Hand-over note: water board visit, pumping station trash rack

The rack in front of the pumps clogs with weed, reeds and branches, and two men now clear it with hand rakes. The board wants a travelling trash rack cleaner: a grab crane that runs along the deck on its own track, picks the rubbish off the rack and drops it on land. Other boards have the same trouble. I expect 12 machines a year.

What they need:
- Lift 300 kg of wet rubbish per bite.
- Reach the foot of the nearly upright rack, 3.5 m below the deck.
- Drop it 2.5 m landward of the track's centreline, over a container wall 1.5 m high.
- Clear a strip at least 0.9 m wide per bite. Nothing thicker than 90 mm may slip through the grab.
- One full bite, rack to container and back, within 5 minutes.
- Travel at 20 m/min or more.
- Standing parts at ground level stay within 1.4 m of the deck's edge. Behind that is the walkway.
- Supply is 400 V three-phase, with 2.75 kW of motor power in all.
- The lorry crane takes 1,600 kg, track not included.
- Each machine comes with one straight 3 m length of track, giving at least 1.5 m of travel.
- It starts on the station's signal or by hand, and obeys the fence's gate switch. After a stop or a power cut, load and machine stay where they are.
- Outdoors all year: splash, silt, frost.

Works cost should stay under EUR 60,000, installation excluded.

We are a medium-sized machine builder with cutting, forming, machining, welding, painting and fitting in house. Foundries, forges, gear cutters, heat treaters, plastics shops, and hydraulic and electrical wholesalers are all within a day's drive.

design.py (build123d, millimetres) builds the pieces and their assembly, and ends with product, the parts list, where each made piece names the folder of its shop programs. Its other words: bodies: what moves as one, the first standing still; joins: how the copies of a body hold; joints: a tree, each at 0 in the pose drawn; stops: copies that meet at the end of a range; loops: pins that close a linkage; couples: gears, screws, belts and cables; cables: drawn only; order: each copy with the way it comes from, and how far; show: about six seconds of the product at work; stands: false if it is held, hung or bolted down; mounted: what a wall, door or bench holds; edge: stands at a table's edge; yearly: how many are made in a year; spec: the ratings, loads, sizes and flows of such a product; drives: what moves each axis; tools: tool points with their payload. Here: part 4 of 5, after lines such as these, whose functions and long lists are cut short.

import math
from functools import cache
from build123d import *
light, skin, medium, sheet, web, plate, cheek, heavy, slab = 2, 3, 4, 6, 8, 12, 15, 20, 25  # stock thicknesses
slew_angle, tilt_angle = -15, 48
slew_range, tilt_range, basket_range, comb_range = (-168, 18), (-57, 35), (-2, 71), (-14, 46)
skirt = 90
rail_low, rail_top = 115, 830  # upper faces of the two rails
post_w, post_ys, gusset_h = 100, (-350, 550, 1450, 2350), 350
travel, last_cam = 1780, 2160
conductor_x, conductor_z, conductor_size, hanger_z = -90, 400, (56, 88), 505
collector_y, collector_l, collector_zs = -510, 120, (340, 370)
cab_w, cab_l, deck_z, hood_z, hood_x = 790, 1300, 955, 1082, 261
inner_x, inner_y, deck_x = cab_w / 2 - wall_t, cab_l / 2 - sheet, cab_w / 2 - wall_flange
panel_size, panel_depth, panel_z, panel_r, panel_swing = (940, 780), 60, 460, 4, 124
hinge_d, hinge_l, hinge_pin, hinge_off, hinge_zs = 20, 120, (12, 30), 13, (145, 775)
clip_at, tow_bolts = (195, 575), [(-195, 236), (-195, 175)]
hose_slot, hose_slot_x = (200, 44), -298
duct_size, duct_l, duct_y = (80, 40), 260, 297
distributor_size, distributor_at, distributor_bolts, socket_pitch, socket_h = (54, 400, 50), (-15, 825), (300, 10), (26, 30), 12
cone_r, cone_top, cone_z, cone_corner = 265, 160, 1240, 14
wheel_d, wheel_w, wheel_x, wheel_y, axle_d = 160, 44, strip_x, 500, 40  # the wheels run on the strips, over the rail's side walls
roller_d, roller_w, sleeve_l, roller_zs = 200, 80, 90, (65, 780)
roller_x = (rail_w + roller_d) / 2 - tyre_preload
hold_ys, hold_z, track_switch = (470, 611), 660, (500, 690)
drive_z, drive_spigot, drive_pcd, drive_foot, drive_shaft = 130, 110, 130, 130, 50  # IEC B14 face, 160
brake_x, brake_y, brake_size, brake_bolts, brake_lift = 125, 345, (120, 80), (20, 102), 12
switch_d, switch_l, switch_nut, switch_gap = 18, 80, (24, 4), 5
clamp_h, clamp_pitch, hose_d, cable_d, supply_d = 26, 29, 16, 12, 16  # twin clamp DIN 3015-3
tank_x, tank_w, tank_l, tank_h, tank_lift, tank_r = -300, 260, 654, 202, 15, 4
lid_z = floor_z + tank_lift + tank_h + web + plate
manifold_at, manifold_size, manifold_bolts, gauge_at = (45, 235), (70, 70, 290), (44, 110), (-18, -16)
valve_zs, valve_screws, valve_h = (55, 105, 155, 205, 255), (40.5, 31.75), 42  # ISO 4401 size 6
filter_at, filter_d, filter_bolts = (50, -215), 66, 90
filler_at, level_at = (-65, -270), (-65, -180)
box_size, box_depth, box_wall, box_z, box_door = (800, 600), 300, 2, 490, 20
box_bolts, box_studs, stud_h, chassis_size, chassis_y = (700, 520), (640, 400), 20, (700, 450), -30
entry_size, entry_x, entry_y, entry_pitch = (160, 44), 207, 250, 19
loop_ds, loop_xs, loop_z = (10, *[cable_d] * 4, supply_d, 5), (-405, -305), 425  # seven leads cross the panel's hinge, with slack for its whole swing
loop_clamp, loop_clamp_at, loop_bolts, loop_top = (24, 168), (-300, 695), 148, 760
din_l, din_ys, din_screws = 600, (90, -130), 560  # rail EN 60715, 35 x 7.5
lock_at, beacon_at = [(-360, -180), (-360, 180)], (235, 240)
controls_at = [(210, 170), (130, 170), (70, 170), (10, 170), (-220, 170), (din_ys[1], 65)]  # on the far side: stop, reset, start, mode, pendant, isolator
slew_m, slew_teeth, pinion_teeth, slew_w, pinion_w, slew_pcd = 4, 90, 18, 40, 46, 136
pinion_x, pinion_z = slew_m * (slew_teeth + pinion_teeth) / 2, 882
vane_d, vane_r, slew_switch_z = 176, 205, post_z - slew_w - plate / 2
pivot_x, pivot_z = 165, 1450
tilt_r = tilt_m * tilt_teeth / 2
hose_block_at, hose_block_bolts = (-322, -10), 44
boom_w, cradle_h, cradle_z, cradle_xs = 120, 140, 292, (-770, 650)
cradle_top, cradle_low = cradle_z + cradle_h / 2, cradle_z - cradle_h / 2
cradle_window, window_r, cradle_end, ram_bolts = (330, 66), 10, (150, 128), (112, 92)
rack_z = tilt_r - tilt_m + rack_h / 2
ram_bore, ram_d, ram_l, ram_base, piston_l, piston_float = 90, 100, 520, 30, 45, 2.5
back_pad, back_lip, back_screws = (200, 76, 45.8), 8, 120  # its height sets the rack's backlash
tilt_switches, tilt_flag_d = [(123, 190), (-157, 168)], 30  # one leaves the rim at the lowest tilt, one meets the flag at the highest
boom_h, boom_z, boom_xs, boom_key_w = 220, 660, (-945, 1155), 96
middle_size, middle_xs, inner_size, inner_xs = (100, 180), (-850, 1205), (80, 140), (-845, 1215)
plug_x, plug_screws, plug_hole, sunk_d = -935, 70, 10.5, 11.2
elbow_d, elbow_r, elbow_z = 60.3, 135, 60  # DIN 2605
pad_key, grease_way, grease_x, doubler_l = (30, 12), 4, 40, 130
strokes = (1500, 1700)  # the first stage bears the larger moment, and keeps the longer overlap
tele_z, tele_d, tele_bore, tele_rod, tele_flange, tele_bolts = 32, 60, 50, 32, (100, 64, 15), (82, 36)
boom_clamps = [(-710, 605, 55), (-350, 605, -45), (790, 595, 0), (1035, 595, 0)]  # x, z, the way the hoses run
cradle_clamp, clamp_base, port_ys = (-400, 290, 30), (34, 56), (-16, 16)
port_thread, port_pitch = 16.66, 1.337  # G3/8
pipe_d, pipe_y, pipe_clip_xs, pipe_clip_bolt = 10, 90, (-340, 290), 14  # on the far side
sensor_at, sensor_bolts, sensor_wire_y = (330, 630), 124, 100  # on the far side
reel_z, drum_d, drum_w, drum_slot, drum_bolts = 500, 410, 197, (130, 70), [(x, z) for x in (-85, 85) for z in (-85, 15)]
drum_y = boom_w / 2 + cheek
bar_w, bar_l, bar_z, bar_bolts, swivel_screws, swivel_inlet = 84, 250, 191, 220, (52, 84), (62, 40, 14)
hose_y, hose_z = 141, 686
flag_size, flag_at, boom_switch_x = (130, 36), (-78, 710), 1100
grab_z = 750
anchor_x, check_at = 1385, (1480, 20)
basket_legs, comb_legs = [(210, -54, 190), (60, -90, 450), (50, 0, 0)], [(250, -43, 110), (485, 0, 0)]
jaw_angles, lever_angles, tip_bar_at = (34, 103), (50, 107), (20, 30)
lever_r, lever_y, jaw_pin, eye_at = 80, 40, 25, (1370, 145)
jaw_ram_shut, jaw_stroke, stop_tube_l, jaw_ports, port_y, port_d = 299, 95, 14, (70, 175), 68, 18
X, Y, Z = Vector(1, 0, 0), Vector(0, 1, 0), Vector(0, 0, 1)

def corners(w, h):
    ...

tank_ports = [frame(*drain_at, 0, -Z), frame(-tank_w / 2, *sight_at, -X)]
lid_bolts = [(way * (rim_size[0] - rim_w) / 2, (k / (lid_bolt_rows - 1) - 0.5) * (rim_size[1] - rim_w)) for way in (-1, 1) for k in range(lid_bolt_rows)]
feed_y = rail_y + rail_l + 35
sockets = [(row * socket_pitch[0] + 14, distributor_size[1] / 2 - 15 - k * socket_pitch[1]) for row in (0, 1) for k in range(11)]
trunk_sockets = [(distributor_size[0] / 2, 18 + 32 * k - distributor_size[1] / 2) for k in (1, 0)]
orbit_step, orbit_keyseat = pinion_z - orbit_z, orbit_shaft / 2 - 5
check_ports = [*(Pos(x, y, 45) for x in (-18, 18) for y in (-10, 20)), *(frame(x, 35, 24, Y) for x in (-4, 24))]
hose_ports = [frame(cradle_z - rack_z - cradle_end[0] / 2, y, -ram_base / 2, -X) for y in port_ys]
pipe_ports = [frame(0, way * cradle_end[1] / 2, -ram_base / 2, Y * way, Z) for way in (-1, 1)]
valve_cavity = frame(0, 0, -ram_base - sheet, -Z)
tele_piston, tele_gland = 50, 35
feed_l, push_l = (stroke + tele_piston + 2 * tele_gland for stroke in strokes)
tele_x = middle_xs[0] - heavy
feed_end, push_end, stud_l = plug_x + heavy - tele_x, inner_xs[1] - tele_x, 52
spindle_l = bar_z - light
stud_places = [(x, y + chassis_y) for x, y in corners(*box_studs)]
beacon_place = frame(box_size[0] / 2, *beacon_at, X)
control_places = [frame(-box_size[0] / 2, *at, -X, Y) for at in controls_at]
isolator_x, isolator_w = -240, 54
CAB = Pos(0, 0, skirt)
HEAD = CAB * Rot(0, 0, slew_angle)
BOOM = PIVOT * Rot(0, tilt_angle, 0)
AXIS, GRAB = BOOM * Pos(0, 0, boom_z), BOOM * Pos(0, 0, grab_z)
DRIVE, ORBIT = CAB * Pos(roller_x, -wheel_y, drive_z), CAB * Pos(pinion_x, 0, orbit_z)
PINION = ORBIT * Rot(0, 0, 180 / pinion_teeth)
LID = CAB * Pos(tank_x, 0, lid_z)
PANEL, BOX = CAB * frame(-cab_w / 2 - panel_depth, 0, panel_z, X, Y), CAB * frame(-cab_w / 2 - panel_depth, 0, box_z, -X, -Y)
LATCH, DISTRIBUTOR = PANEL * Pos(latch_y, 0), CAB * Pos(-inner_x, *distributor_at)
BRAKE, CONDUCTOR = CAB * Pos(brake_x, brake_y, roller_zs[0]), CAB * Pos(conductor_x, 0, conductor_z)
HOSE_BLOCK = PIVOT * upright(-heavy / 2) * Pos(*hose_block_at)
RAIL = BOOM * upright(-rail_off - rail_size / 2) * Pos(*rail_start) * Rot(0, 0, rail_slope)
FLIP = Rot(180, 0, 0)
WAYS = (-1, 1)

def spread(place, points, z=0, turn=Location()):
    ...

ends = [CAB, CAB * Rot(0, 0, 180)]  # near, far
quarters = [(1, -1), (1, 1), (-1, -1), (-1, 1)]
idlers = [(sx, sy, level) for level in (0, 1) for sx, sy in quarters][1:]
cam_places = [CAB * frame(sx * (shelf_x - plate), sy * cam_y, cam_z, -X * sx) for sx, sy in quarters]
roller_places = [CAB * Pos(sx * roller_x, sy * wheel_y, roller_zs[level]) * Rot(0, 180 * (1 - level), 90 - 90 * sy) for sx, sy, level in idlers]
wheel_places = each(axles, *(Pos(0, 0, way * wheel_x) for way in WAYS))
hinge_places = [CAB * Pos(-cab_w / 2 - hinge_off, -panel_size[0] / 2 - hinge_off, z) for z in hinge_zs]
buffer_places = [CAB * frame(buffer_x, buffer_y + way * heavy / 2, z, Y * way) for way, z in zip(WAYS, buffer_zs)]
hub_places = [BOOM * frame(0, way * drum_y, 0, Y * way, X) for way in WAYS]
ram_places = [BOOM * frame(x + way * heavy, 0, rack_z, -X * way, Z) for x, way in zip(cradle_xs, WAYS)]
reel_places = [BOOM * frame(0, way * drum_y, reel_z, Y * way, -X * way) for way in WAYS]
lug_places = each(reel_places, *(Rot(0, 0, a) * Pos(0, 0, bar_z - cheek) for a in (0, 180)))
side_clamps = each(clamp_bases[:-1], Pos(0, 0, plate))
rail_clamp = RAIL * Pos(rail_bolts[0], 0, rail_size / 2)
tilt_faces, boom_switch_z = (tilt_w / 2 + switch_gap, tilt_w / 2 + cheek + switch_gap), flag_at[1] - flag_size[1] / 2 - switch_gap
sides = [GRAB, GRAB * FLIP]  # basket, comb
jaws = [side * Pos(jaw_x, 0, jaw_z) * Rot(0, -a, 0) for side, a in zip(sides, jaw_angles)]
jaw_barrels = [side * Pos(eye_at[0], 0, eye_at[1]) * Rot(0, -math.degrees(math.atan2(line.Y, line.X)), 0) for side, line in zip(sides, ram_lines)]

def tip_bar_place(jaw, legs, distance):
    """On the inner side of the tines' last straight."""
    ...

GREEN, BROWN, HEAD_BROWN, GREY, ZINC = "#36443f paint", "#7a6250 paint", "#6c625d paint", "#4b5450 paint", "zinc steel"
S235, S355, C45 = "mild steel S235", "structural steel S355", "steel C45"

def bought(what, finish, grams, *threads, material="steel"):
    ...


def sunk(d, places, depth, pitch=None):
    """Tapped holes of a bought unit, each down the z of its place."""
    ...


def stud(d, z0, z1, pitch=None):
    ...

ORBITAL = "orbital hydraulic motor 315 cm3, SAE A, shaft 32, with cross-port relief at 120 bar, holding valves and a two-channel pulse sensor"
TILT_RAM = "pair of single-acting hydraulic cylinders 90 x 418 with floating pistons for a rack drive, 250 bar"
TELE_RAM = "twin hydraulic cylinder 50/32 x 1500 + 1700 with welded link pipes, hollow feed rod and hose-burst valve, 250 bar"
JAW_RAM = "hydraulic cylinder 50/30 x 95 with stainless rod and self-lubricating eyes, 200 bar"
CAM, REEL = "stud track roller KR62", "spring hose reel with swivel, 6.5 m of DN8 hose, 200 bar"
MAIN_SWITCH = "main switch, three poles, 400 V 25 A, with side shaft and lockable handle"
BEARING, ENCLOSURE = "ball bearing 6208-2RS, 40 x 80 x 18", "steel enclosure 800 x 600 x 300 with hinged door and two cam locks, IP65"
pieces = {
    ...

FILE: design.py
    "Pressure switch": bought("electronic pressure switch 24 V with 4 to 20 mA output, 0 to 250 bar, M12x1.5", ZINC, 120, stud(12, 0, -12, 1.5)),
    "Return filter": bought("tank-top return filter 10 micron, 25 l/min", "aluminium", 600, material="aluminium"),
    "Filler": bought("filler breather M20x1.5", "black plastic", 60, stud(20, 0, -12, 1.5), material="PA6"),
    "Level switch": bought("oil level and temperature switch 24 V, M20x1.5", "brass", 180, stud(20, 0, -12, 1.5), material="brass"),
    "Control box": bought(ENCLOSURE, "#c9c5bd paint", 20000, *sunk(8, spread(Pos(), stud_places, stud_h), 14), *sunk(20, [beacon_place], 10, 1.5), *sunk(22, control_places, 10, 1.5)),
    "Box door": bought(ENCLOSURE, "#c9c5bd paint", 8000),
    "Mounting rail": bought("mounting rail EN 60715, 35 x 7.5 x 600", ZINC, 200),
    "Power supply": bought("rail power supply 400 V to 24 V 10 A with input fuse", "aluminium", 900, material="aluminium"),
    "Controller": bought("compact PLC 24 V, 32 inputs with two counters, 4 analogue inputs, 16 outputs of 2 A", "#55595e plastic", 600, material="PC-ABS V0"),
    "Safety relay": bought("two-channel safety relay 24 V with manual reset", "yellow plastic", 200, material="PC V0"),
    "Terminals": bought("rail terminal strip, 30 three-tier ways of 2.5 mm2 with earth terminals and fuses", "grey plastic", 350, material="PA6 V0"),
    "Isolator": bought(MAIN_SWITCH, "grey plastic", 250, material="PA6 V0"),
    "Isolator handle": bought(MAIN_SWITCH, "red plastic", 140, stud(22, 0, -14, 1.5), material="PA6 V0"),
    "Residual-current breaker": bought("residual-current circuit breaker, four poles, 400 V 25 A, 30 mA", "grey plastic", 380, material="PA6 V0"),
    "Motor breaker": bought("motor circuit breaker 400 V, 1.25 to 5 A", "grey plastic", 320, material="PA6 V0"),
    "Contactor": bought("contactor 400 V 9 A, coil 24 V", "white plastic", 330, material="PA6 V0"),
    "Box heater": bought("enclosure heater 24 V 50 W with thermostat and thermal fuse", "aluminium", 300, material="aluminium"),
    "Beacon": bought("warning beacon 24 V 5 W, IP65, M20x1.5", "#d8cc96 plastic", 300, stud(20, 0, -12, 1.5), material="PC"),
    "Supply gland": bought("cable gland M25x1.5", "grey plastic", 22, stud(25, 0, -12, 1.5), material="PA6"),
    "Stop button": bought("emergency stop button, two channels, 24 V, M22x1.5", "red plastic", 80, stud(22, 0, -14, 1.5), material="PA6"),
    "Reset button": bought("push button 24 V, IP65, M22x1.5, blue", "blue plastic", 50, stud(22, 0, -14, 1.5), material="PA6"),
    "Start button": bought("push button 24 V, IP65, M22x1.5, green", "green plastic", 50, stud(22, 0, -14, 1.5), material="PA6"),
    "Mode switch": bought("key switch hand, off, automatic, 24 V, IP65, M22x1.5", "black plastic", 80, stud(22, 0, -14, 1.5), material="PA6"),
    "Pendant socket": bought("panel socket, 19 poles, 24 V, with bridging cap, IP67, M22x1.5", "nickel", 90, stud(22, 0, -14, 1.5), material="brass"),
    "Slew seal": bought("V-ring seal for a 210 shaft, NBR", "black rubber", 60, material="rubber NBR"),
    "Slew motor": bought(ORBITAL, "black paint", 9000),
    "Slew motor shaft": bought(ORBITAL, "steel", 800, *sunk(8, [Pos(0, 0, orbit_step + pinion_w - 0.5)], 18)),
    "Holding valve": bought("counterbalance cartridge M20x1.5, pilot ratio 4.5, set to 230 bar", ZINC, 180, stud(20, 0, -35, 1.5)),
    "Hose block": bought("twin angle block for two hose lines, G3/8, 315 bar", "#3a3d40 paint", 1300),
    "Hose fitting": bought("straight stud fitting ISO 8434-1, 10L, G3/8", ZINC, 80, stud(port_thread, 0, -10, port_pitch)),
    "Pipe elbow": bought("adjustable stud elbow ISO 8434-1, 10L, G3/8", ZINC, 140, stud(port_thread, 0, -10, port_pitch)),
    "Check valve": bought("valve block G3/8, 210 bar: for each of two cylinders a double pilot-operated check and a cross-line relief at 180 bar behind it", ZINC, 1700,
                          *sunk(10, [FLIP], 18), *sunk(port_thread, check_ports, 10, port_pitch)),
    "Pad plug": bought("hexagon socket screw plug DIN 906 M30x1.5", ZINC, 52, stud(pad_key[0], 0, -pad_key[1], 1.5)),
    "Grease nipple": bought("grease nipple DIN 71412 M6", ZINC, 4, stud(6, 0, -5.5)),
    "Slew nipple": bought("grease nipple DIN 71412 on a 100 mm extension, M6", ZINC, 55, stud(6, 0, -8)),
    "Tilt barrel": bought(TILT_RAM, GREEN, 11200, *sunk(port_thread, [*hose_ports, pipe_ports[0]], 12, port_pitch), *sunk(20, [valve_cavity], 40, 1.5)),
    "Lower barrel": bought(TILT_RAM, GREEN, 11300, *sunk(port_thread, pipe_ports[1:], 12, port_pitch)),
    "Tilt piston": bought(TILT_RAM, "steel", 2000),
    "Piston stud": bought(TILT_RAM, "steel", 250, stud(20, 0, -28)),
    "Reel spindle": bought(REEL, ZINC, 2700, stud(20, 0, 1 - light - cheek), *sunk(5, spread(Pos(), corners(*swivel_screws), spindle_l), plate)),
    "Reel spool": bought(REEL, "#24282a paint", 9500),
    "Hose elbow": bought("welding elbow DIN 2605 type 5, 60.3 x 2.9, 90 degrees", GREEN, 870, material=S235),
    "Feed barrel": bought(TELE_RAM, "black paint", 12400),
    "Feed rod": bought(TELE_RAM, "chrome", 7900, stud(24, feed_end, feed_end - stud_l)),
    "Push barrel": bought(TELE_RAM, "black paint", 13800),
    "Push rod": bought(TELE_RAM, "chrome", 13500, stud(24, push_end, push_end + stud_l)),
    "Jaw barrel": bought(JAW_RAM, HEAD_BROWN, 4000),
    "Jaw rod": bought(JAW_RAM, "stainless steel", 2000),
    "Stop tube": bought(JAW_RAM, "steel", 75),
    "Half shell": bought("flanged half bearing shell 75 x 80 x 26, self-lubricating bronze", "bronze", 110, material="bronze"),
    "Hose union": bought("bulkhead hose union 10L, M16x1.5", ZINC, 110, stud(16, 0, -plate - 14, 1.5)),
}


def no(name, *numbers):
    return [f"{name}-{k}" for k in numbers]


def nos(name, last, first=1):
    return no(name, *range(first, last + 1))


def one(*names):
    return [f"{name}-1" for name in names]


def spot(place, x=0, y=0, z=0):
    return [round(v, 4) for v in (place * Pos(x, y, z)).position]


def way_of(place, v):
    return [round(c, 7) for c in (place * Pos(v)).position - place.position]


def put(names, place=None, v=None, travel=0, **more):
    """A step of the assembly: they come from the side v points to, as seen in place."""
    return {"put": names, **({"from": way_of(place, v), "travel": travel} if place else {}), **more}


def lead(names, place, *moves, **more):
    """A step with several straight moves, from its place outward."""
    return {"put": names, "path": [way_of(place, v) for v in moves], **more}


def apiece(name, places, v, travel, first=1, count=1):
    """One step for each place, with count copies each."""
    return [put(nos(name, first + k * count + count - 1, first + k * count), place, v, travel) for k, place in enumerate(places)]


def group(name, place, v, travel, *steps):
    return [{"group": name, "steps": list(steps)}, put(["@" + name], place, v, travel)]


def led_group(name, place, moves, *steps):
    return [{"group": name, "steps": list(steps)}, lead(["@" + name], place, *moves)]


def names_in(steps):
    return [name for step in steps for name in (names_in(step["steps"]) if "steps" in step else step["put"]) if name[0] != "@"]


def fix(how, base, names):
    return [[name, base, how] for name in names]


shelf_ends = [(k + 1, 1 + (sy > 0), "Front wall-1" if sx > 0 else "Rear wall-1") for k, (sx, sy, _) in enumerate(row for row in idlers[1:] for _ in WAYS)]
upper_shelves = [5, 7, 9, 11]
upper_gear = one("Power supply", "Controller", "Safety relay", "Terminals")
lower_gear = [*one("Isolator", "Residual-current breaker", "Box heater"), *nos("Motor breaker", 2), *nos("Contactor", 3)]

track_steps = [
    put(no("Track rail", 1)), put(nos("Track stub", 4), CAB, -Z, 80), put(nos("Track foot", 4), CAB, -Z, 80), put(nos("Track post", 4), CAB, Z, 100),
    *(put(no("Post gusset", *range(k, 9, 2)) + no("Stop pad", k), CAB, Y * way, 60) for k, way in enumerate(WAYS, 1)),
    put(nos("Post cap", 4), CAB, Z, 60), put(no("Track rail", 2), CAB, Z, 150), put(nos("Running strip", 2), CAB, Z, 60),
    put(one("Travel cam"), CAB, -Z, 60), put(one("Conductor rail", "Collector"), CAB, -X, 120), put([*nos("Hanger bolt", 4), "Supply gland-1"], CAB, -X, 100)]

carriage_steps = [
    put(one("Deck")), put(one("Slew housing"), CAB, Z, 100), put(one("Cone"), CAB, Z, 320), put(nos("Deck rib", 2), CAB, -Z, 100),
    put([*nos("Slew stop", 2), *nos("Cable duct", 2), "Motor shelf-1"], CAB, -Z, 100),
    *apiece("Bulkhead", ends, -Y, 80), *apiece("Wheel cheek", ends, -Y, 80, count=2),
    *(step for k, end in enumerate(ends, 1) for step in (put(no("Cover bearer", 2 * k - 1), end, -Y, 80), *group(
        f"end {k}", end, -Y, 260, put(no("End plate", k)),
        put([f"Roller shelf-{n}" for n, side, _ in shelf_ends if side == k] + no("Cover bearer", 2 * k) + (one("Drive shelf"), nos("Brake shelf", 2))[k - 1], end, Y, 60),
        put(no("Hold bracket", k, k + 2), end, Y, 260), put(no("Hold plate", k, k + 2) + one(("Cable bar", "Buffer arm")[k - 1]), end, Y, 220)))),
    put(one("Front wall"), CAB, X, 120), put(one("Rear wall"), CAB, -X, 120), lead(one("Bay floor"), CAB, X * 60, -Z * 260), put(nos("Hinge pin", 2), CAB, -X, 40),
    *(put(one(name), CAB, -X, 20) for name in ("Earth lock washer", "Earth lug", "Earth screw")),
    lead(one("Plug box"), CAB, -Z * 150, -X * 200), put(nos("Plug box bolt", 2), CAB, -X, 30),
    lead(no("Slew bush", 1), CAB, -Z * 220, -X * 560), put(no("Slew bush", 2), CAB, Z, 120), put(one("Slew seal", "Edge trim"), CAB, Z, 60), put(one("Slew nipple"), CAB, Y, 130),
    *(step for k in (1, 2, 3, 4) for step in group(
        f"load wheel {k}", CAB, Z, 280, put(no("Load wheel", k)),
        *(put([f"Bearing outer ring-{n}", f"Bearing inner ring-{n}"], CAB, X * way, 60) for n, way in zip((2 * k - 1, 2 * k), WAYS)))),
    put([*nos("Wheel spacer", 2), *nos("Wheel washer", 4)], CAB, Z, 220), *(lead(no("Wheel axle", k), CAB, -X * 252, -Y * way * 110, -Z * 150, -X * 300) for k, way in enumerate(WAYS, 1)),
    put(nos("Cap washer", 2), CAB, X, 30), put(nos("Axle bolt", 2), CAB, X, 40),
    *(lead(no("Scraper", k), ends[(k - 1) // 2], -Z * 100, X * (-1) ** k * 155, -Y * 60) for k in (1, 2, 3, 4)), *apiece("Scraper bolt", ends, -Y, 40, count=4),
    put(one("Clip bolt"), CAB, -Y, 60), *(lead(one(name), CAB, Y * rise, -X * clip_at[0], -Y * 140) for name, rise in (("Cable clamp", 41), ("Clip nut", 15))),
    *(lead([f"Side roller-{k}", f"Roller tyre-{k}", f"Roller sleeve-{k}"], CAB, -Y * sy * 240, -X * sx * roller_x, -Z * (roller_zs[level] + 100)) for k, (sx, sy, level) in enumerate(idlers, 1)),
    put(nos("Roller bolt", 7, 4), CAB, Z, 420), put(nos("Roller bolt", 3), CAB, -Z, 150),
    *(lead(no("Roller nut", k), CAB, Z * (140, -120)[level], -X * sx * roller_x, Y * sy * 220) for k, (sx, sy, level) in enumerate(idlers, 1)),
    lead(one("Rail brake", "Brake shoe"), CAB, -Y * 120, -Z * 200), put(no("Brake bolt", 1, 2), CAB, -Z, 40), lead(no("Brake bolt", 3, 4), CAB, Z * 100, -Y * 150, X * 300),
    *(step for k, (sx, sy) in enumerate(quarters, 1) for step in (
        *(lead(names, CAB, -X * sx * 108, Y * sy * 200) for names in (no("Stud spacer", k), [f"Hold-down stud-{k}", f"Hold-down roller-{k}"])),
        lead(no("Stud nut", k), CAB, X * sx * 25, -Y * sy * 300, -X * sx * 162, -Z * 800))),
    lead(one("Travel gearmotor", "Travel shaft"), CAB, Z * 106, Y * 360, X * 400), put(nos("Gearmotor bolt", 4), CAB, -Z, 60),
    put(nos("Drive spacer", 4), CAB, Y, 300), put(nos("Cap washer", 7, 4), CAB, X, 30), put(nos("Drive bolt", 4), CAB, X, 110),
    put(one("Travel key"), CAB, X, 30), put(one("Drive wheel", "Drive tyre"), CAB, -Z, 120), put(no("Cap washer", 3), CAB, -Z, 60), put(no("Axle bolt", 3), CAB, -Z, 60),
    *apiece("Buffer", buffer_places, Z, 40), lead(one("Tow arm"), CAB, X * 140, -Y * 60), put(nos("Tow bolt", 2), CAB, -Y, 30),
    put(nos("Proximity switch", 2), CAB, -X, 80), *apiece("Proximity switch", ends, -Y, 45, 3),
    put(nos("Switch nut", 2), CAB, -X, 60), *apiece("Switch nut", ends, -Y, 52, 3)]

post_steps = [
    *group("king post", CAB, Z, 380, put(one("King post")), put(one("Post flange"), CAB, Z, 60), put(nos("Dowel", 2), CAB, Z, 40)),
    put(one("Slew wheel"), CAB, -Z, 120), put(one("Slew vane"), CAB, -Z, 120), lead(nos("Slew wheel bolt", 8), CAB, -Z * 160, -X * 520)]

pinion_steps = [
    *led_group("slew drive", CAB, (-Z * 300, X * 400), put(one("Slew motor", "Slew motor shaft")), put(one("Pinion key"), PINION, X, 30), put(one("Slew pinion"), CAB, Z, 70),
               put(no("Pin washer", 5), CAB, Z, 20), put(no("Pin bolt", 5), CAB, Z, 30)),
    *(lead(no("Slew motor bolt", k), CAB, -Z * 33, Y * way * 70, -Z * 80, X * 260) for k, way in enumerate(WAYS, 1))]

pack_steps = [
    *group("power pack", CAB, -X, 400, put(one("Tank body")), *apiece("Tank end", ends, -Y, 60), put(one("Tank rim"), CAB, Z, 60),
           *apiece("Weld socket", tank_ports, Z, 30), put(one("Drain plug"), CAB, -Z, 30), put(one("Sight glass"), CAB, -X, 30),
           *group("lid", CAB, Z, 230, put(one("Tank lid")), put(one("Pump", "Pump shaft"), CAB, Z, 230), put(one("Return filter", "Filler", "Level switch", "Manifold"), CAB, Z, 230)),
           put(nos("Lid bolt", len(lid_bolts)), CAB, Z, 40),
           *group("pump motor", CAB, Z, 120, put(one("Pump motor", "Pump motor rotor")), put(one("Pump key"), CAB, X, 30)),
           put([*nos("Pump bolt", 4), *nos("Manifold bolt", 4), *nos("Filter bolt", 2)], CAB, Z, 50), put(nos("Valve", 5), CAB, -X, 120), put(nos("Valve screw", 20), CAB, -X, 70),
           put(one("Gauge"), CAB, Z, 80), put(one("Pressure switch"), CAB, X, 60)),
    put(nos("Tank bolt", 4), CAB, Z, 30), put(one("Loop clamp"), CAB, -X, 150), put(nos("Loop bolt", 2), CAB, -X, 150)]

head_steps = [
    *group("slewing head", CAB, Z, 100, put(one("Sector web")), put(one("Sector rim"), HEAD, -Y, 100), put(one("Pivot boss"), HEAD, -Y, 120), put(one("Head flange"), CAB, -Z, 60),
           *(put(no("Head rib", k + 1), HEAD, Y * way, 160) for k, way in enumerate(WAYS)), put(one("Gear guard"), HEAD, -X, 120),
           put(one("Tilt flag"), HEAD, -Y, 60), put(one("Flag bolt"), HEAD, Y, 90)),
    put(nos("Head bolt", 8), CAB, Z, 50), put(one("Hose block"), HOSE_BLOCK, Z, 60), put(nos("Hose block screw", 2), HOSE_BLOCK, Z, 80)]

cradle_steps = [
    *group("cradle", BOOM, Z, 450, put(one("Cradle tube")), *apiece("Cradle end", ram_places, -Z, 60), *apiece("Cradle plate", hub_places, Z, 60), put(nos("Boom spacer", 2), BOOM, Z, 60),
           put(nos("Clamp plate", 2), BOOM, -Z, 60), put(no("Clamp base", 5, 6), BOOM, -Y, 40), put(no("Clamp base", 7, 8), BOOM, Y, 40),
           lead(one("Back pad"), BOOM, Z * (rack_z - cradle_top + sheet + (back_pad[2] + back_lip) / 2), -X * 950), put([*nos("Back pad bolt", 2), "Grease nipple-3"], BOOM, Z, 40), put(one("Rack"), BOOM, X, 1250),
           *(put([name, f"Tilt piston-{k + 1}", f"Piston stud-{k + 1}"], ram_places[k], -Z, 560) for k, name in enumerate(one("Tilt barrel", "Lower barrel"))),
           *apiece("Tilt barrel screw", ram_places, -Z, 70, count=4), put(one("Holding valve"), BOOM, -X, 60), put(nos("Hose fitting", 2), BOOM, -Z, 30),
           put([*nos("Pipe elbow", 2), *nos("Pipe clip", 2)], BOOM, Y, 40), put(no("Clamp bolt", 6, 7), BOOM, Y, 50)),
    put(one("Pivot pin"), BOOM, -Y, 220), lead(one("Lock screw"), HEAD, X * 45, -Z * 230, -Y * 200),
    *(step for k, hub in enumerate(hub_places, 1) for step in group(f"hub {k}", hub, Z, 70, put(no("Pivot hub", k)), put(no("Pivot bush", k), hub, -Z, 60))),
    *apiece("Hub bolt", hub_places, Z, 50, count=8), *apiece("Pivot cap", hub_places, Z, 30), *apiece("Pivot cap screw", hub_places, Z, 30, count=4), *apiece("Grease nipple", hub_places, Z, 20),
    put(no("Proximity switch", 5, 6), BOOM, -Y, 60), put(no("Switch nut", 5, 6), BOOM, -Y, 60)]


def pads_on(name, first_screw):
    """The tail pads are screwed on a sliding tube; the mouth pads ride in on it."""
    return [step for k, up in enumerate((Z, -Z)) for step in (
        put(no(name, k + 1, k + 3), BOOM, up, 50), *(put(nos(part, first_screw + 2 * k + 1, first_screw + 2 * k), BOOM, up, 30) for part in ("Pad sleeve", "Tail washer", "Tail screw")))]


boom_steps = [
    *group("boom", BOOM, Z, 120, put(one("Boom tube")), put([*one("Switch lug"), *nos("Clamp base", 4)], BOOM, -Y, 60), put(no("Clamp base", 9, 10), BOOM, Y, 60),
           put(one("Boom key", "Mouth doubler"), BOOM, -Z, 40),
           *group("telescope", BOOM, X, 2100, put(one("Middle tube")), put(one("Tail plate"), BOOM, -X, 60), put(one("Mouth collar"), BOOM, X, 60),
                  *group("inner stage", BOOM, X, 2060, put(one("Inner tube")), put(one("Boom flange"), BOOM, X, 60), put(one("Switch flag"), BOOM, -Y, 60), *pads_on("Narrow pad", 5)),
                  put([*no("Mouth screw", 5, 6), "Pad plug-3"], BOOM, Z, 30), put([*no("Mouth screw", 7, 8), "Pad plug-4", "Grease nipple-5"], BOOM, -Z, 30),
                  put(one("Feed barrel", "Feed rod", "Push barrel", "Push rod"), BOOM, -X, 2150), put(nos("Barrel screw", 8), BOOM, -X, 50),
                  put(no("Rod nut", 2), BOOM, X, 40), *pads_on("Wide pad", 1)),
           put([*no("Mouth screw", 1, 2), "Pad plug-1"], BOOM, Z, 30), put([*no("Mouth screw", 3, 4), "Pad plug-2", "Grease nipple-4"], BOOM, -Z, 40),
           *group("plug", BOOM, -X, 80, put(one("Boom plug")), put(one("Hose elbow"), BOOM, -X, 60)),
           put(no("Plug bolt", 1, 2), BOOM, -Y, 40), put(no("Plug bolt", 3, 4), BOOM, Y, 40), put(no("Rod nut", 1), BOOM, -X, 35)),
    *(step for k in (1, 2) for step in group(f"strap {k}", BOOM, Z, 640, put(no("Strap", k)), put(no("Tie rod", 2 * k - 1), BOOM, -Y, 40), put(no("Tie rod", 2 * k), BOOM, Y, 40))),
    put(nos("Tie nut", 4), BOOM, -Z, 40), put(one("Boom sensor"), BOOM, Y, 60), put(nos("Sensor bolt", 2), BOOM, Y, 80),
    *(step for k, reel in enumerate(reel_places, 1) for step in (
        *group(f"drum {k}", reel, Z, 60, put(no("Drum back", k)), put(no("Drum", k), reel, Z, 60)),
        put(nos("Drum bolt", 4 * k, 4 * k - 3), reel, Z, 220), put([f"Reel spindle-{k}", f"Reel spool-{k}"], reel, Z, 230),
        *group(f"reel bar {k}", reel, Z, 60, put(no("Reel bar", k)), put(no("Drum lug", 2 * k - 1, 2 * k), reel, -Z, 40), put(no("Reel bar bolt", 2 * k + 3, 2 * k + 4), reel, Z, 30)),
        put(nos("Swivel screw", 4 * k, 4 * k - 3), reel, Z, 30))),
    *apiece("Reel bar bolt", lug_places, Y, 25),
    *group("hose rail", RAIL, Z, 120, put(one("Hose rail")), put(one("Rail return"), RAIL, Y, 60), put(one("Short standoff", "Long standoff"), RAIL, -Z, 40)),
    put(nos("Hose clamp", 6), BOOM, -Y, 50), put([*one("Long rail bolt", "Short rail bolt"), *nos("Clamp bolt", 5)], BOOM, -Y, 140)]


def jaw_steps(k, long, short):
    jaw = jaws[k - 1]
    return [put(no("Jaw shaft", k)), *(put(no(name, 2 * k - 1 + j), jaw, Y * way, 620) for name in ("Jaw lever", "Shaft collar", "Shaft plug") for j, way in enumerate(WAYS)),
            *group(f"tines {k}", jaw, X, 80, put(no("Tine tie", k)), put(nos(short, 3), jaw, X, 60), put(no(long, 3, 4, 5, 6), jaw, X, 180)),
            put(no(long, 1, 2, 7, 8), jaw, X, 80), put(no("Tip bar", k), tip_bar_place(jaw, (basket_legs, comb_legs)[k - 1], tip_bar_at[k - 1]), Z, 40)]


basket_steps, comb_steps = jaw_steps(1, "Basket tine", "Short basket tine"), jaw_steps(2, "Comb tine", "Short comb tine")
grab_steps = [
    *group("grab", BOOM, X, 80, put(one("Head box")), put(one("Head plate"), BOOM, -X, 60),
           *apiece("Head gusset", sides, Y, 220, count=2), *apiece("Head cheek", sides, Z, 140, count=2), put(one("Head tray"), BOOM, X, 80),
           *(put(no("Hose anchor", k + 1), BOOM, Y * way, 80) for k, way in enumerate(WAYS)),
           put(nos("Bearing plate", 2), BOOM, X, 60), put(nos("Cap dowel", 4), BOOM, X, 30), *apiece("Grommet", sides[::-1], Z, 120, count=2),
           put(nos("Hose union", 2), BOOM, -X, 35), lead(one("Check valve"), BOOM, Y * 60, X * 250), put(one("Check valve bolt"), BOOM, -Y, 40),
           *(put([f"Jaw barrel-{k}", f"Jaw rod-{k}"] + one("Stop tube") * (k == 2), side, Z, 140) for k, side in enumerate(sides, 1)),
           *apiece("Eye pin", sides, -Y, 200), *apiece("Pin washer", sides, Y, 20), *apiece("Pin bolt", sides, Y, 30), put(nos("Half shell", 4), BOOM, X, 60),
           *group("comb", BOOM, X, 200, *comb_steps), *group("basket", BOOM, X, 200, *basket_steps),
           lead(nos("Half shell", 8, 5), BOOM, X * 46, -Z * 600), lead(nos("Bearing cap", 2), BOOM, X * 41, -Z * 500), put(nos("Bearing screw", 6), BOOM, -X, 160),
           put(no("Lever pin", 1), GRAB, -Y, 110), lead(no("Lever pin", 2), sides[1], -Y * 110, -X * 64, Z * 400),
           put(no("Pin washer", 3), GRAB, Y, 20), lead(no("Pin washer", 4), sides[1], Y * 10, -X * 63, Z * 400), *apiece("Pin bolt", sides, Y, 30, 3)),
    *(lead(nos("Grab bolt", last, last - 3), BOOM, -X * 45, Y * way * 160) for last, way in zip((4, 8), WAYS)), put(no("Proximity switch", 7), BOOM, -Z, 70), put(no("Switch nut", 7), BOOM, -Z, 50)]

panel_steps = led_group(
    "control box", CAB, (Z * (hinge_pin[1] + 1), -X * 150), put(one("Rear panel")), put(nos("Hinge socket", 2), CAB, -Y, 40),
    put(one("Latch housing", "Latch cam"), PANEL, Z, 90), put(one("Latch nut"), BOX, Z, 30), put(one("Control box"), BOX, Z, 60),
    put(nos("Box bolt", 4), BOX, Z, 320), put(nos("Box nut", 4), BOX, -Z, 70), put(one("Cable entry"), BOX, Z, 320),
    *group("chassis", BOX, Z, 320, put(one("Chassis plate")), put(nos("Mounting rail", 2), BOX, Z, 30), put(nos("Rail screw", 4), BOX, Z, 30), put(nos("Rail nut", 4), BOX, -Z, 20),
           put([*upper_gear, *lower_gear], BOX, Z, 40)),
    put(nos("Chassis bolt", 4), BOX, Z, 300), put(one("Beacon"), BOX, X, 40),
    put(one("Stop button", "Reset button", "Start button", "Mode switch", "Pendant socket", "Isolator handle"), BOX, -X, 150), put(one("Box door"), BOX, Z, 60))

closing_steps = [
    *panel_steps, put(one("Pinion cover"), CAB, X, 30), put(one("Pinion cover bolt"), CAB, X, 30),
    *group("door", CAB, X, 60, put(one("Door")), put(nos("Handle", 2), CAB, X, 40)), put(nos("Door screw", 4), CAB, X, 30),
    put(nos("Hood cover", 2), CAB, Z, 140), put(nos("Cover screw", 8), CAB, Z, 30)]

stop_steps = [*(lead(names, CAB, -Y * 220, X * 620) for names in (no("End stop", 1), nos("Stop bolt", 4))), put(no("End stop", 2), CAB, Y, 60), put(nos("Stop bolt", 8, 5), CAB, Y, 60)]
order = [*track_steps, *group("carriage", CAB, -Y, 1300, *carriage_steps, *post_steps, *pinion_steps), put(no("Tow bolt", 3, 4), CAB, -Y, 40),
         *stop_steps, *pack_steps, *head_steps, *cradle_steps, *boom_steps, *grab_steps, *closing_steps]

# Welds are MAG fillets, but for the king post's butt weld and the plug welds of the tines' roots and the boom key; the stainless collars take 309L wire.
# The motor shelf is welded in a jig that spaces its seat from the slew housing's.
joins = [
    *(join for k in (1, 2, 3, 4) for join in (*fix("weld", f"Track stub-{k}", [f"Track foot-{k}", "Track rail-1"]),
                                              *fix("weld", f"Track post-{k}", ["Track rail-1", f"Post cap-{k}", *no("Post gusset", 2 * k - 1, 2 * k)]))),
    *fix("weld", "Track rail-2", [*nos("Post cap", 4), *nos("Running strip", 2)]),
    *fix("weld", "Track rail-1", nos("Post gusset", 8)), ["Travel cam-1", "Track rail-2", "weld"], *([f"Stop pad-{k}", f"Track post-{2 * k}", "weld"] for k in (1, 2)),
    *fix("weld", "Deck-1", [*one("Slew housing", "Cone", "Front wall", "Rear wall"), *nos("Bulkhead", 2), *nos("Deck rib", 2), *nos("Cable duct", 2)]), ["Cone-1", "Slew housing-1", "weld"],
    *(join for k in (1, 2) for wall, bearer in ((f"Bulkhead-{k}", 2 * k - 1), (f"End plate-{k}", 2 * k)) for join in fix(
        "weld", wall, [*one("Front wall", "Rear wall"), *no("Wheel cheek", 2 * k - 1, 2 * k), *no("Cover bearer", bearer)])),
    *(join for k in (1, 2) for join in fix("weld", f"Deck rib-{k}", [*one("Front wall", "Rear wall", "Motor shelf"), f"Slew stop-{k}"])),
    *(join for k, end, wall in shelf_ends for join in fix("weld", f"Roller shelf-{k}", [f"End plate-{end}", wall])),
    *fix("weld", "Front wall-1", ["Drive shelf-1", *nos("Brake shelf", 2)]), ["Drive shelf-1", "End plate-1", "weld"], *fix("weld", "End plate-2", nos("Brake shelf", 2)),
    *fix("weld", "Buffer arm-1", no("Roller shelf", 4, 11)), ["Cable bar-1", "Hold bracket-3", "weld"],
    *(join for k, shelf in enumerate(upper_shelves, 1) for join in (
        [f"Hold plate-{k}", f"Roller shelf-{shelf}", "weld"], *fix("weld", f"Hold bracket-{k}", [f"Hold plate-{k}", f"Roller shelf-{shelf}", shelf_ends[shelf - 1][2]]))),
    *fix("weld", "Bay floor-1", ["Rear wall-1", *no("Roller shelf", 2, 4)]),
    *fix("press", "Slew housing-1", [*nos("Slew bush", 2), "Slew seal-1"]),
    *([f"Bearing outer ring-{k}", f"Load wheel-{(k + 1) // 2}", "press"] for k in range(1, 9)),
    ["Edge trim-1", "Deck-1", "snap"], ["Cable entry-1", "Rear panel-1", "snap"], *fix("snap", "Head box-1", nos("Grommet", 4)),
    *fix("weld", "Door-1", nos("Handle", 2)), *fix("weld", "Rear wall-1", nos("Hinge pin", 2)), *fix("weld", "Rear panel-1", nos("Hinge socket", 2)),
    *fix("weld", "Tank body-1", [*nos("Tank end", 2), *nos("Weld socket", 2), "Tank rim-1"]), *fix("weld", "Tank rim-1", nos("Tank end", 2)),
    *fix("snap", "Mounting rail-1", upper_gear), *fix("snap", "Mounting rail-2", lower_gear),
    ["Post flange-1", "King post-1", "weld"], *fix("press", "Post flange-1", nos("Dowel", 2)),
    *fix("weld", "Sector web-1", [*one("Pivot boss", "Sector rim", "Head flange", "Gear guard"), *nos("Head rib", 2)]), *fix("weld", "Head flange-1", nos("Head rib", 2)),
    *fix("weld", "Cradle tube-1", [*nos("Cradle end", 2), *nos("Cradle plate", 2), *nos("Boom spacer", 2), *nos("Clamp plate", 2), *no("Clamp base", 5, 6, 7, 8)]),
    *([f"Pivot bush-{k}", f"Pivot hub-{k}", "press"] for k in (1, 2)),
    *([f"Tie rod-{k}", f"Strap-{(k + 1) // 2}", "weld"] for k in (1, 2, 3, 4)),
    *([f"Drum-{k}", f"Drum back-{k}", "weld"] for k in (1, 2)),
    *fix("weld", "Hose rail-1", one("Rail return", "Short standoff", "Long standoff")),
    *fix("weld", "Boom tube-1", [*one("Switch lug", "Boom key", "Mouth doubler"), *no("Clamp base", 1, 2, 3, 4, 9, 10)]), ["Hose elbow-1", "Boom plug-1", "weld"],
    *fix("weld", "Middle tube-1", one("Tail plate", "Mouth collar")), *fix("weld", "Boom flange-1", one("Inner tube", "Switch flag")),
    *fix("weld", "Head box-1", [*one("Head plate", "Head tray"), *nos("Head cheek", 4), *nos("Head gusset", 4), *nos("Hose anchor", 2)]),
    *fix("weld", "Head tray-1", [*nos("Head cheek", 4), *nos("Head gusset", 4), *nos("Bearing plate", 2)]),
    *([f"Cap dowel-{k}", f"Bearing plate-{(k + 1) // 2}", "press"] for k in (1, 2, 3, 4)),
    *(join for k, long, short in ((1, "Basket tine", "Short basket tine"), (2, "Comb tine", "Short comb tine")) for join in (
        *fix("weld", f"Jaw shaft-{k}", [*nos(long, 8), *(name for piece in ("Jaw lever", "Shaft collar", "Shaft plug") for name in no(piece, 2 * k - 1, 2 * k))]),
        *fix("weld", f"Tine tie-{k}", [*nos(short, 3), *no(long, 3, 4, 5, 6)]), *fix("weld", f"Tip bar-{k}", [*nos(short, 3), *nos(long, 8)])))]

END = ("near", "far")
JAW = ("basket", "comb")
moving = {
    **{f"load wheel {k}": [f"Load wheel-{k}", *no("Bearing outer ring", 2 * k - 1, 2 * k)] for k in range(1, 5)},
    **{f"side roller {k}": [f"Side roller-{k}", f"Roller tyre-{k}"] for k in range(1, 8)},
    **{f"hold-down roller {k}": no("Hold-down roller", k) for k in range(1, 5)},
    "drive wheel": [*one("Travel shaft", "Travel key", "Drive wheel", "Drive tyre"), "Cap washer-3", "Axle bolt-3"],
    "pump shaft": one("Pump motor rotor", "Pump key", "Pump shaft"),
    "slew pinion": [*one("Slew motor shaft", "Pinion key", "Slew pinion"), "Pin washer-5", "Pin bolt-5"],
    "brake shoe": one("Brake shoe"),
    "panel latch": one("Latch cam"),
    "rack": ["Rack-1", *nos("Tilt piston", 2), *nos("Piston stud", 2)],
    **{f"{end} reel": no("Reel spool", k) for k, end in enumerate(END, 1)},
    "middle tube": [*one("Middle tube", "Mouth collar", "Tail plate", "Feed barrel", "Push barrel"), *nos("Barrel screw", 8), *no("Wide pad", 3, 4), *nos("Tail screw", 4),
                    *nos("Tail washer", 4), *nos("Pad sleeve", 4), *no("Narrow pad", 1, 2), *nos("Mouth screw", 8, 5), *no("Pad plug", 3, 4), "Grease nipple-5"],
    **{jaw: [*names_in(steps), f"Lever pin-{k}", f"Pin washer-{k + 2}", f"Pin bolt-{k + 2}"] for k, (jaw, steps) in enumerate(zip(JAW, (basket_steps, comb_steps)), 1)},
    **{f"{jaw} barrel": no("Jaw barrel", k) for k, jaw in enumerate(JAW, 1)},
    **{f"{jaw} rod": no("Jaw rod", k) for k, jaw in enumerate(JAW, 1)}}
bodies = {"track": [name for name in names_in([*track_steps, *stop_steps]) if name not in one("Collector", "Supply gland")], **moving}
for body, names in (
        ("rear panel", names_in(panel_steps)),
        ("inner tube", [*one("Inner tube", "Boom flange", "Switch flag", "Push rod"), "Rod nut-2", *no("Narrow pad", 3, 4), *nos("Tail screw", 8, 5), *nos("Tail washer", 8, 5),
                        *nos("Pad sleeve", 8, 5), *names_in(grab_steps[:-2])]),
        ("head", [*names_in([*post_steps, *head_steps]), *one("Pivot pin", "Lock screw")]),
        ("cradle", names_in([*cradle_steps, *boom_steps, *grab_steps])),
        ("carriage", names_in(order))):
    taken = {name for held in bodies.values() for name in held}
    bodies[body] = [name for name in names if name not in taken]


def joint(name, kind, on, moves, place, v, span=None, **more):
    return {"name": name, "type": kind, "on": on, "moves": moves, "at": spot(place), "axis": way_of(place, v), **({"range": list(span)} if span else {}), **more}


rack_ratio = -math.radians(tilt_r)
joints = [
    joint("travel", "slide", "track", "carriage", CAB * Pos(0, 0, rail_top), Y, (0, travel), after={"rail brake": brake_lift}),
    joint("rail brake", "slide", "carriage", "brake shoe", BRAKE, X, (0, brake_lift)),
    *(joint(f"load wheel {k}", "hinge", "carriage", f"load wheel {k}", place, Z) for k, place in enumerate(wheel_places, 1)),
    *(joint(f"side roller {k}", "hinge", "carriage", f"side roller {k}", place, Z) for k, place in enumerate(roller_places, 1)),
    *(joint(f"hold-down roller {k}", "hinge", "carriage", f"hold-down roller {k}", place * Pos(0, 0, heavy), Z) for k, place in enumerate(cam_places, 1)),
    joint("drive wheel", "hinge", "carriage", "drive wheel", DRIVE, Z),
    joint("pump shaft", "hinge", "carriage", "pump shaft", LID, Z),
    joint("rear panel", "hinge", "carriage", "rear panel", hinge_places[0], Z, (0, panel_swing), after={"panel latch": -90}, holds_by=one("Latch cam", "Rear wall"), lifts_off=True),
    joint("panel latch", "hinge", "rear panel", "panel latch", LATCH, Z, holds_by=one("Latch cam", "Latch housing")),
    joint("slew", "hinge", "carriage", "head", CAB * Pos(0, 0, cone_z), Z, slew_range, after={"shoulder": -tilt_angle}),
    joint("slew pinion", "hinge", "carriage", "slew pinion", ORBIT, Z),
    joint("shoulder", "hinge", "head", "cradle", BOOM, Y, tilt_range),
    joint("rack", "slide", "cradle", "rack", BOOM * Pos(0, 0, rack_z), X),
    *(joint(f"{end} reel", "hinge", "cradle", f"{end} reel", BOOM * Pos(0, way * hose_y, reel_z), Y) for end, way in zip(END, WAYS)),
    joint("extension 1", "slide", "cradle", "middle tube", AXIS, X, (0, strokes[0]), after={"shoulder": -tilt_angle}),
    joint("extension 2", "slide", "middle tube", "inner tube", AXIS, X, (0, strokes[1]), after={"shoulder": -tilt_angle}),
    joint("basket", "hinge", "inner tube", "basket", jaws[0], -Y, basket_range),
    joint("comb", "hinge", "inner tube", "comb", jaws[1], Y, comb_range),
    *(joint(f"{jaw} barrel", "hinge", "inner tube", f"{jaw} barrel", place, Y) for jaw, place in zip(JAW, jaw_barrels)),
    *(joint(f"{jaw} rod", "slide", f"{jaw} barrel", f"{jaw} rod", place, X) for jaw, place in zip(JAW, jaw_barrels))]

# ---------------------------------------------------------------- hoses and cables
def lay(d, finish, *legs):
    """A cable round the corners of its legs: (body, place, how far a bend reaches from its corner, corners ...)."""
    line = [(body, (place * Pos(*p)).position, reach) for body, place, reach, *points in legs for p in points]
    ways = [b[1] - a[1] for a, b in zip(line, line[1:])]
    room = [way.length / (2 - (k == 0) - (k == len(ways) - 1) or 1) for k, way in enumerate(ways)]
    through = [(*line[0][:2], ways[0])]
    for k, (body, corner, reach) in enumerate(line[1:-1]):
        cut = min(reach, room[k], room[k + 1])
        through += [(body, corner - ways[k].normalized() * cut, ways[k]), (body, corner + ways[k + 1].normalized() * cut, ways[k + 1])]
    through.append((*line[-1][:2], ways[-1]))
    kept = [through[0], *(p for before, p in zip(through, through[1:-1]) if min((p[1] - other[1]).length for other in (before, through[-1])) > d), through[-1]]
    return {"d": d, "finish": finish, "through": [[body, [round(v, 1) for v in at], [round(v, 3) for v in way.normalized()]] for body, at, way in kept]}


def inside(reach, *points):
    return "carriage", CAB, reach, *points


def on_boom(reach, *points):
    return "cradle", BOOM, reach, *points


def through_clamp(clamp, way, reach=70):
    """Before and behind one of a twin clamp's two bores."""
    return [tuple((BOOM.inverse() * clamp * Pos(x, way * clamp_pitch / 2, clamp_h / 2)).position) for x in (reach, -reach)]


HOSE, PIPE, CORD, LEAD = "black rubber", ZINC, "black plastic", "grey plastic"
EARTH = "#7fa82c plastic"
manifold_x, manifold_y, filter_x, riser_x = tank_x + manifold_at[0], manifold_at[1], tank_x + filter_at[0], -145
port_x = manifold_x + manifold_size[0] / 2
port_zs = [lid_z + z + way * 12 for z in reversed(valve_zs[:4]) for way in (1, -1)]
slot_ys = [75 - 21 * k for k in range(6)]
block_x, block_y, block_z = pivot_x + hose_block_at[0], -43, pivot_z + hose_block_at[1]
entry_z, switch_tail, duct_z = box_z + entry_y, post_w / 2 + 8 + switch_l, deck_z - plate - duct_size[1] + 11
port_xs = [x + way * (heavy + ram_base / 2) for x, way in zip(cradle_xs, WAYS)]
socket_z = distributor_at[1] - socket_h


def on_head(reach, *points):
    return "head", HEAD, reach, *points


def from_manifold(k, y):
    return (port_x, manifold_y, port_zs[k]), (riser_x, manifold_y, port_zs[k]), (riser_x, y, port_zs[k])


def round_cone(k, y):
    """Up through the deck and round the near side of the cone, with slack for the whole slew."""
    return inside(150, (hose_slot_x, y, 1130 + 6 * k), (-400 + 10 * k, y - 170, 1150 - 14 * k), (-235 + 12 * k, -400 + 18 * k, 1190 - 8 * k))


def to_slew_loop(k):
    y = slot_ys[k]
    return inside(55, *from_manifold(k, y), (riser_x, y, 760), (hose_slot_x, y, 800), (hose_slot_x, y, 940)), round_cone(k, y)


def from_box(k, *points):
    """From the terminals through the entry slot, down in a loop that lets the panel swing open, and up through the clamp."""
    x, y = entry_x + (k - 3) * entry_pitch, loop_clamp_at[0] - (k - 3) * entry_pitch
    return (("rear panel", BOX, 55, (x, din_ys[0] + 50, 62), (x, entry_y, 62)), ("rear panel", CAB, 55, (loop_xs[0], -x, entry_z)),
            inside(60, (loop_xs[0], (y - x) / 2, loop_z), (loop_xs[1], y, loop_z)), inside(50, (loop_xs[1], y, loop_top), *points))


def from_socket(k, drop, *points):
    x, y = sockets[k][0] - inner_x, sockets[k][1] + distributor_at[0]
    return inside(25, (x, y, socket_z), (x, y, drop), *points)


def through_duct(y, start, end):
    """Up from (x, z) on the land side, through a duct, and down to (x, z) on the water side."""
    return (start[0], y, start[1]), (start[0], y, duct_z), (end[0], y, duct_z), (end[0], y, end[1])


def up_to_cradle(k, *points):
    y, z = slot_ys[-1] - 24 - 10 * k, 765 - 8 * k
    return (from_socket(16 + k, z, (hose_slot_x, y, z), (hose_slot_x, y, 940)), round_cone(6 + k, y), on_head(150, (110, -235 + 10 * k, 1265)), on_boom(40, *points))


def in_box(d, *points):
    return lay(d, LEAD, ("rear panel", BOX, 4 * d, *points))


def slew_hose(k, y, z):
    x = pinion_x + 59
    return lay(hose_d, HOSE, inside(55, *from_manifold(k, y)[:2], (riser_x, y, port_zs[k] + 100), (riser_x, y, 660), *through_duct(y, (-200, 780), (x, z)), (x, 35, z)))


def block_hose(k, way):
    z = block_z - 12 * way
    return lay(hose_d, HOSE, *to_slew_loop(k),
               on_head(150, (-30 + 30 * k, -290 + 12 * k, 1200 - 24 * k), (25 * k, -150, z), (-60, block_y, z), (block_x + 30, block_y, z)))


def shoulder_hose(y, way):
    """From the hose block round the hub, with slack for the whole tilt, and into the base of the upper cylinder."""
    x = block_x + 12 * way
    return lay(hose_d, HOSE,
               on_head(150, (x, block_y, block_z + 35), (x, -62, 1580), (-10 + 10 * way, -235 - 10 * way, 1520), (60, -220 - 10 * way, 1260 - 12 * way)),
               on_boom(150, (170 + 14 * way, -110, -50), (40, -98, 130 + 14 * way), (-110, -98, 190 + 20 * way), (-235, -98, 320 + 18 * way),
                       *through_clamp(side_clamps[4], way), (-560, y / 2 - 75, 130 + 16 * way), (port_xs[0], y, 12 * way), (port_xs[0], y, cradle_z - cradle_end[0] / 2 - 35)))


def link_pipe(way, length):
    """Part of the twin cylinder: from the near room of one barrel to the far room of the other."""
    near, far = tele_x + tele_gland, tele_x + length - tele_gland
    return lay(8, PIPE, ("middle tube", AXIS, 30, (near, way * 14, -way * 5.5), (near + 30, way * 20, 0), (far - 30, way * 20, 0), (far, way * 14, way * 5.5)))


def extension_hose(k, way):
    """Up the side of the boom, over the strap and in through the elbow."""
    y, z = 11 * way, boom_z + elbow_z
    return lay(hose_d, HOSE, *to_slew_loop(k), on_head(200, (130, -300, 1170 - 12 * way), (300 + 16 * way, -220 + 12 * way, 1330 - 12 * way)),
               on_boom(120, (-120, -205 + 10 * way, 60 - 14 * way), (-290 + 14 * way, -150, 230), (-265 + 14 * way, -110, 440), *through_clamp(side_clamps[1], way),
                       (-470, -100, 700 + 15 * way), (-630 - 8 * way, -110, 715 + 15 * way), *through_clamp(side_clamps[0], way, 45),
                       (-815 - 10 * way, -70, 440 + 14 * way), (-960, y, 370), (plug_x - elbow_r, y, 440), (plug_x - elbow_r, y, z), (plug_x, y, z)))


def reel_feed(k, way, *loop):
    """Along the hose rail and into a reel's swivel."""
    x, y = -way * swivel_inlet[0], way * (drum_y + bar_z - swivel_inlet[2])
    return lay(hose_d, HOSE, *to_slew_loop(k), on_head(200, (190, -330 + 12 * way, 1110 - 12 * way), (450 + 16 * way, -220, 1230 + 8 * way)),
               on_boom(110, *through_clamp(rail_clamp, -way, 120), (-230, -190, 180 - 14 * way), *loop, (-180, 350 * way, 385), (x, 360 * way, 365), (x, y, 365), (x, y, reel_z - swivel_inlet[1])))


def grab_pipe(way):
    x, y, z = check_at[0] + 10 + 14 * way, way * hose_y, hose_z - grab_z
    return lay(10, PIPE, ("inner tube", GRAB, 36, (anchor_x + plate + 14, y, z), (x, y, z + 14), (x, -70, z + 16), (x, -70, check_at[1] - 35)))


def jaw_hose(k, way):
    up, x, port = (1, -1)[k], check_at[0] + 18 * way, jaw_ports[way > 0]
    z = 15 + 15 * up
    return lay(10, HOSE, ("inner tube", GRAB, 36, (x, -49, z), (x, -10, z), (eye_at[0] + port, port_y, z)),
               (f"{JAW[k]} barrel", jaw_barrels[k], 36, (port, up * port_y, 0), (port, up * 38, 0)))


def coil_cable(k, y, z):
    x, drop = 7 * (k // 2) - 425, 785 - 6 * k
    return lay(6, CORD, from_socket(k + 1, drop, (x, y, drop), (x, y, z), (manifold_x - 105, y, z)))


def trunk_cable(k, x, y):
    at = (x - inner_x, y + distributor_at[0])
    return lay(cable_d, CORD, *from_box(k, (*at, loop_top), (*at, socket_z)))


def travel_cable(k, way):
    """Through the near duct, over the gearmotor, and down through the clamp into its terminal box."""
    x, y, clip_y = clip_at[0] + way * clamp_pitch / 2, 10 * way + 12 - duct_y, clamp_h / 2 - inner_y
    return lay(cable_d, CORD, *from_box(k, *through_duct(y, (-200, 800), (x, 635)), (x, clip_y, 635), (x, clip_y, 520), (x, -wheel_y - 102, 470), (x, -wheel_y - 102, drive_z + 290)))


return_z, level_x, pressure_z = lid_z + 45, tank_x + level_at[0], lid_z + valve_zs[-1]
hoses = [
    lay(hose_d, HOSE, inside(60, (tank_x, 50, lid_z - 140), (manifold_x, manifold_y, lid_z - 140), (manifold_x, manifold_y, lid_z))),  # pump to manifold
    lay(hose_d, HOSE, inside(55, (manifold_x + 10, manifold_y - manifold_size[1] / 2, return_z), (manifold_x + 10, 145, return_z), (-180, 70, return_z),
                             (-180, -70, return_z), (filter_x, -135, return_z), (filter_x, filter_at[1] + filter_d / 2, return_z))),  # manifold to filter
    slew_hose(6, duct_y - 26, 790), slew_hose(7, duct_y - 8, 760),
    lay(10, HOSE, inside(34, (port_x - 12, manifold_y + manifold_size[1] / 2, pressure_z),
                         *through_duct(duct_y + 8, (port_x - 12, pressure_z), (330, 300)), (330, 230, 160), (225, 230, roller_zs[0]), (225, brake_y - brake_size[1] / 2, roller_zs[0]))),  # rail brake
    *(block_hose(k, way) for k, way in enumerate(WAYS)),
    *(shoulder_hose(y, way) for y, way in zip(port_ys, WAYS)),
    lay(pipe_d, PIPE, on_boom(0, (port_xs[0] + 32, pipe_y, rack_z), (port_xs[1] - 32, pipe_y, rack_z))),  # outside the cradle, on to the lower cylinder
    extension_hose(2, -1), extension_hose(3, 1),
    *(lay(10, PIPE, ("cradle", AXIS, 36, (plug_x, y, elbow_z), (plug_x + 38, y, elbow_z), (plug_x + 38, y, 12 - tele_z))) for y in (-11, 11)),  # into the feed rod
    link_pipe(-1, feed_l), link_pipe(1, push_l),
    reel_feed(4, -1, (-310, -310, 270)), reel_feed(5, 1, (-350, -200, 400), (-380, 0, 470), (-320, 330, 380)),
    *(lay(hose_d, "grey rubber", (f"{end} reel", BOOM, 0, (0, way * hose_y, hose_z)), ("inner tube", BOOM, 0, (anchor_x - 55, way * hose_y, hose_z)))
      for end, way in zip(END, WAYS)),
    *(grab_pipe(way) for way in WAYS),
    *(jaw_hose(k, way) for k in (0, 1) for way in WAYS)]

power_cables = [
    lay(supply_d, CORD, ("track", CONDUCTOR, 0, (0, feed_y, -conductor_z - skirt), (0, feed_y, -6))),  # from the station's duct in the deck
    lay(supply_d, CORD, *from_box(5, (loop_xs[1], -440, loop_top), (loop_xs[1], -440, 600), (loop_xs[1], collector_y, conductor_z - 42), (conductor_x - 32, collector_y, conductor_z - 42))),  # collector
    lay(loop_ds[0], CORD, *from_box(0, (-195, -150, loop_top), *((x, -112, lid_z + 175) for x in (-195, tank_x + 50)))),  # pump motor
    *(trunk_cable(k, *at) for k, at in enumerate(trunk_sockets, 1)),
    *(travel_cable(k, way) for k, way in enumerate(WAYS[::-1], 3)),  # motor, encoder
    *(coil_cable(k, *plug) for k, plug in enumerate((manifold_y + way * 59, lid_z + z) for z in valve_zs for way in WAYS))]

sensor_leads = [
    lay(5, LEAD, from_socket(14, 745, (-200, 160, 745), (-140, manifold_y, 700), (-140, manifold_y, pressure_z), (port_x + 55, manifold_y, pressure_z))),
    lay(5, LEAD, from_socket(15, 725, (-435, -110, 725), (-435, -110, 500), (level_x, level_at[1], 500), (level_x, level_at[1], lid_z + 45))),
    lay(5, LEAD, from_socket(13, 755, *through_duct(duct_y + 19, (-235, 755), (pinion_x, 700)), (pinion_x, 48, 700))),
    *(lay(5, LEAD, from_socket(k, 765, *through_duct(way * (duct_y + 28), (-250, 765), (168, track_switch[1])), *((x, way * track_switch[0], track_switch[1]) for x in (168, switch_tail))))
      for k, way in zip((20, 12), WAYS)),
    *(lay(5, LEAD, from_socket(k, 780, (-300, way * 342, 780), *((x, way * y, slew_switch_z) for x, y in ((-300, 342), (0, 342), (0, vane_r + switch_gap + switch_l)))))
      for k, way in zip((21, 11), WAYS)),
    *(lay(5, LEAD, *up_to_cradle(k, (x / 2, -270, 40), (x, -y - 125, z - 40), (x, -y - 110, z), (x, -y - switch_l, z))) for k, ((x, z), y) in enumerate(zip(tilt_switches, tilt_faces))),
    lay(5, LEAD, *up_to_cradle(2, (200, -190, 60), (255, -85, 200), (248, -68, 370), (175, -66, 500), (230, -66, 580), (430, -92, 580), (530, -92, 580),
                               *through_clamp(side_clamps[2], -1)[::-1], through_clamp(side_clamps[3], -1)[1],
                               (boom_switch_x, flag_at[0] - 3, boom_clamps[3][1] - clamp_pitch / 2), (boom_switch_x, flag_at[0] - 3, boom_switch_z - switch_l))),
    lay(5, LEAD, *up_to_cradle(3, (210, -190, 60), (265, -85, 200), (258, -68, 380), (240, sensor_wire_y, 400), (240, sensor_wire_y, sensor_at[1]), (sensor_at[0] - 50, sensor_wire_y, sensor_at[1]))),
    lay(1.5, "stainless steel", on_boom(0, (sensor_at[0] + 60, sensor_wire_y, sensor_at[1])), ("inner tube", BOOM, 0, (inner_xs[1], sensor_wire_y, sensor_at[1])))]  # draw wire

box_wiring = [
    *(in_box(8, (x0, -88, z), (x0, -40, z), (x1, -40, z), (x1, y, z)) for x0, x1, y, z in ((-240, -185, -88, 60), (-160, -100, -85, 60), (-150, -50, -85, 45))),  # isolator to breakers
    in_box(12, (262, 40, 80), (262, -10, 80), (320, -60, 80), (320, -250, 80), (isolator_x, -250, 60), (isolator_x, -172, 60)),  # terminals to isolator
    in_box(6, (-172, -88, 75), (-172, -50, 75), (-220, -10, 75), (-220, 30, 75)),  # on to the power supply
    *(in_box(8, (x0, -175, z), (x0, -215, z), (x1, -215, z), (x1, -169, z)) for x0, x1, z in ((-100, 140, 75), (-58, 190, 60), (-42, 240, 45))),  # breakers to contactors
    *(in_box(8, (x, -91, 50), (x, 40, 50)) for x in (140, 190, 240)),  # contactors to terminals
    in_box(6, (45, -85, 45), (45, -40, 45), (120, -40, 45), (120, 40, 45)),  # heater
    in_box(6, (-235, 150, 60), (-235, 185, 60), (-170, 185, 60), (-170, 140, 60)),  # 24 V to the safety relay
    in_box(6, (-245, 30, 90), (-245, -5, 90), (-100, -5, 60), (-100, 40, 60)),  # 24 V to the controller
    in_box(8, (-170, 40, 40), (-170, 0, 40), (105, 0, 40), (105, 40, 40)),  # switched 24 V, and the station's stop loop and reset
    in_box(12, (30, 40, 68), (30, -2, 68), (165, -2, 68), (165, 40, 68)),  # inputs and outputs
    in_box(6, (box_size[0] / 2 - 12, *beacon_at), (340, *beacon_at), (115, 200, 120), (115, 180, 60), (115, 140, 60)),
    *(in_box(6, (55 - box_size[0] / 2, y, z), (x, y, z), (x, din_ys[0] + at, z), (x, din_ys[0] + at, top)) for (y, z), (x, at, top) in zip(
        controls_at, ((-170, 15, 144), (-170, -15, 144), (-100, 22, 104), (-70, 0, 104)))),  # stop and reset to the safety relay, start and mode to the controller
    in_box(10, (14 - box_size[0] / 2, *controls_at[4]), (130, *controls_at[4]), (130, din_ys[0], controls_at[4][1]), (130, din_ys[0], 101))]  # pendant
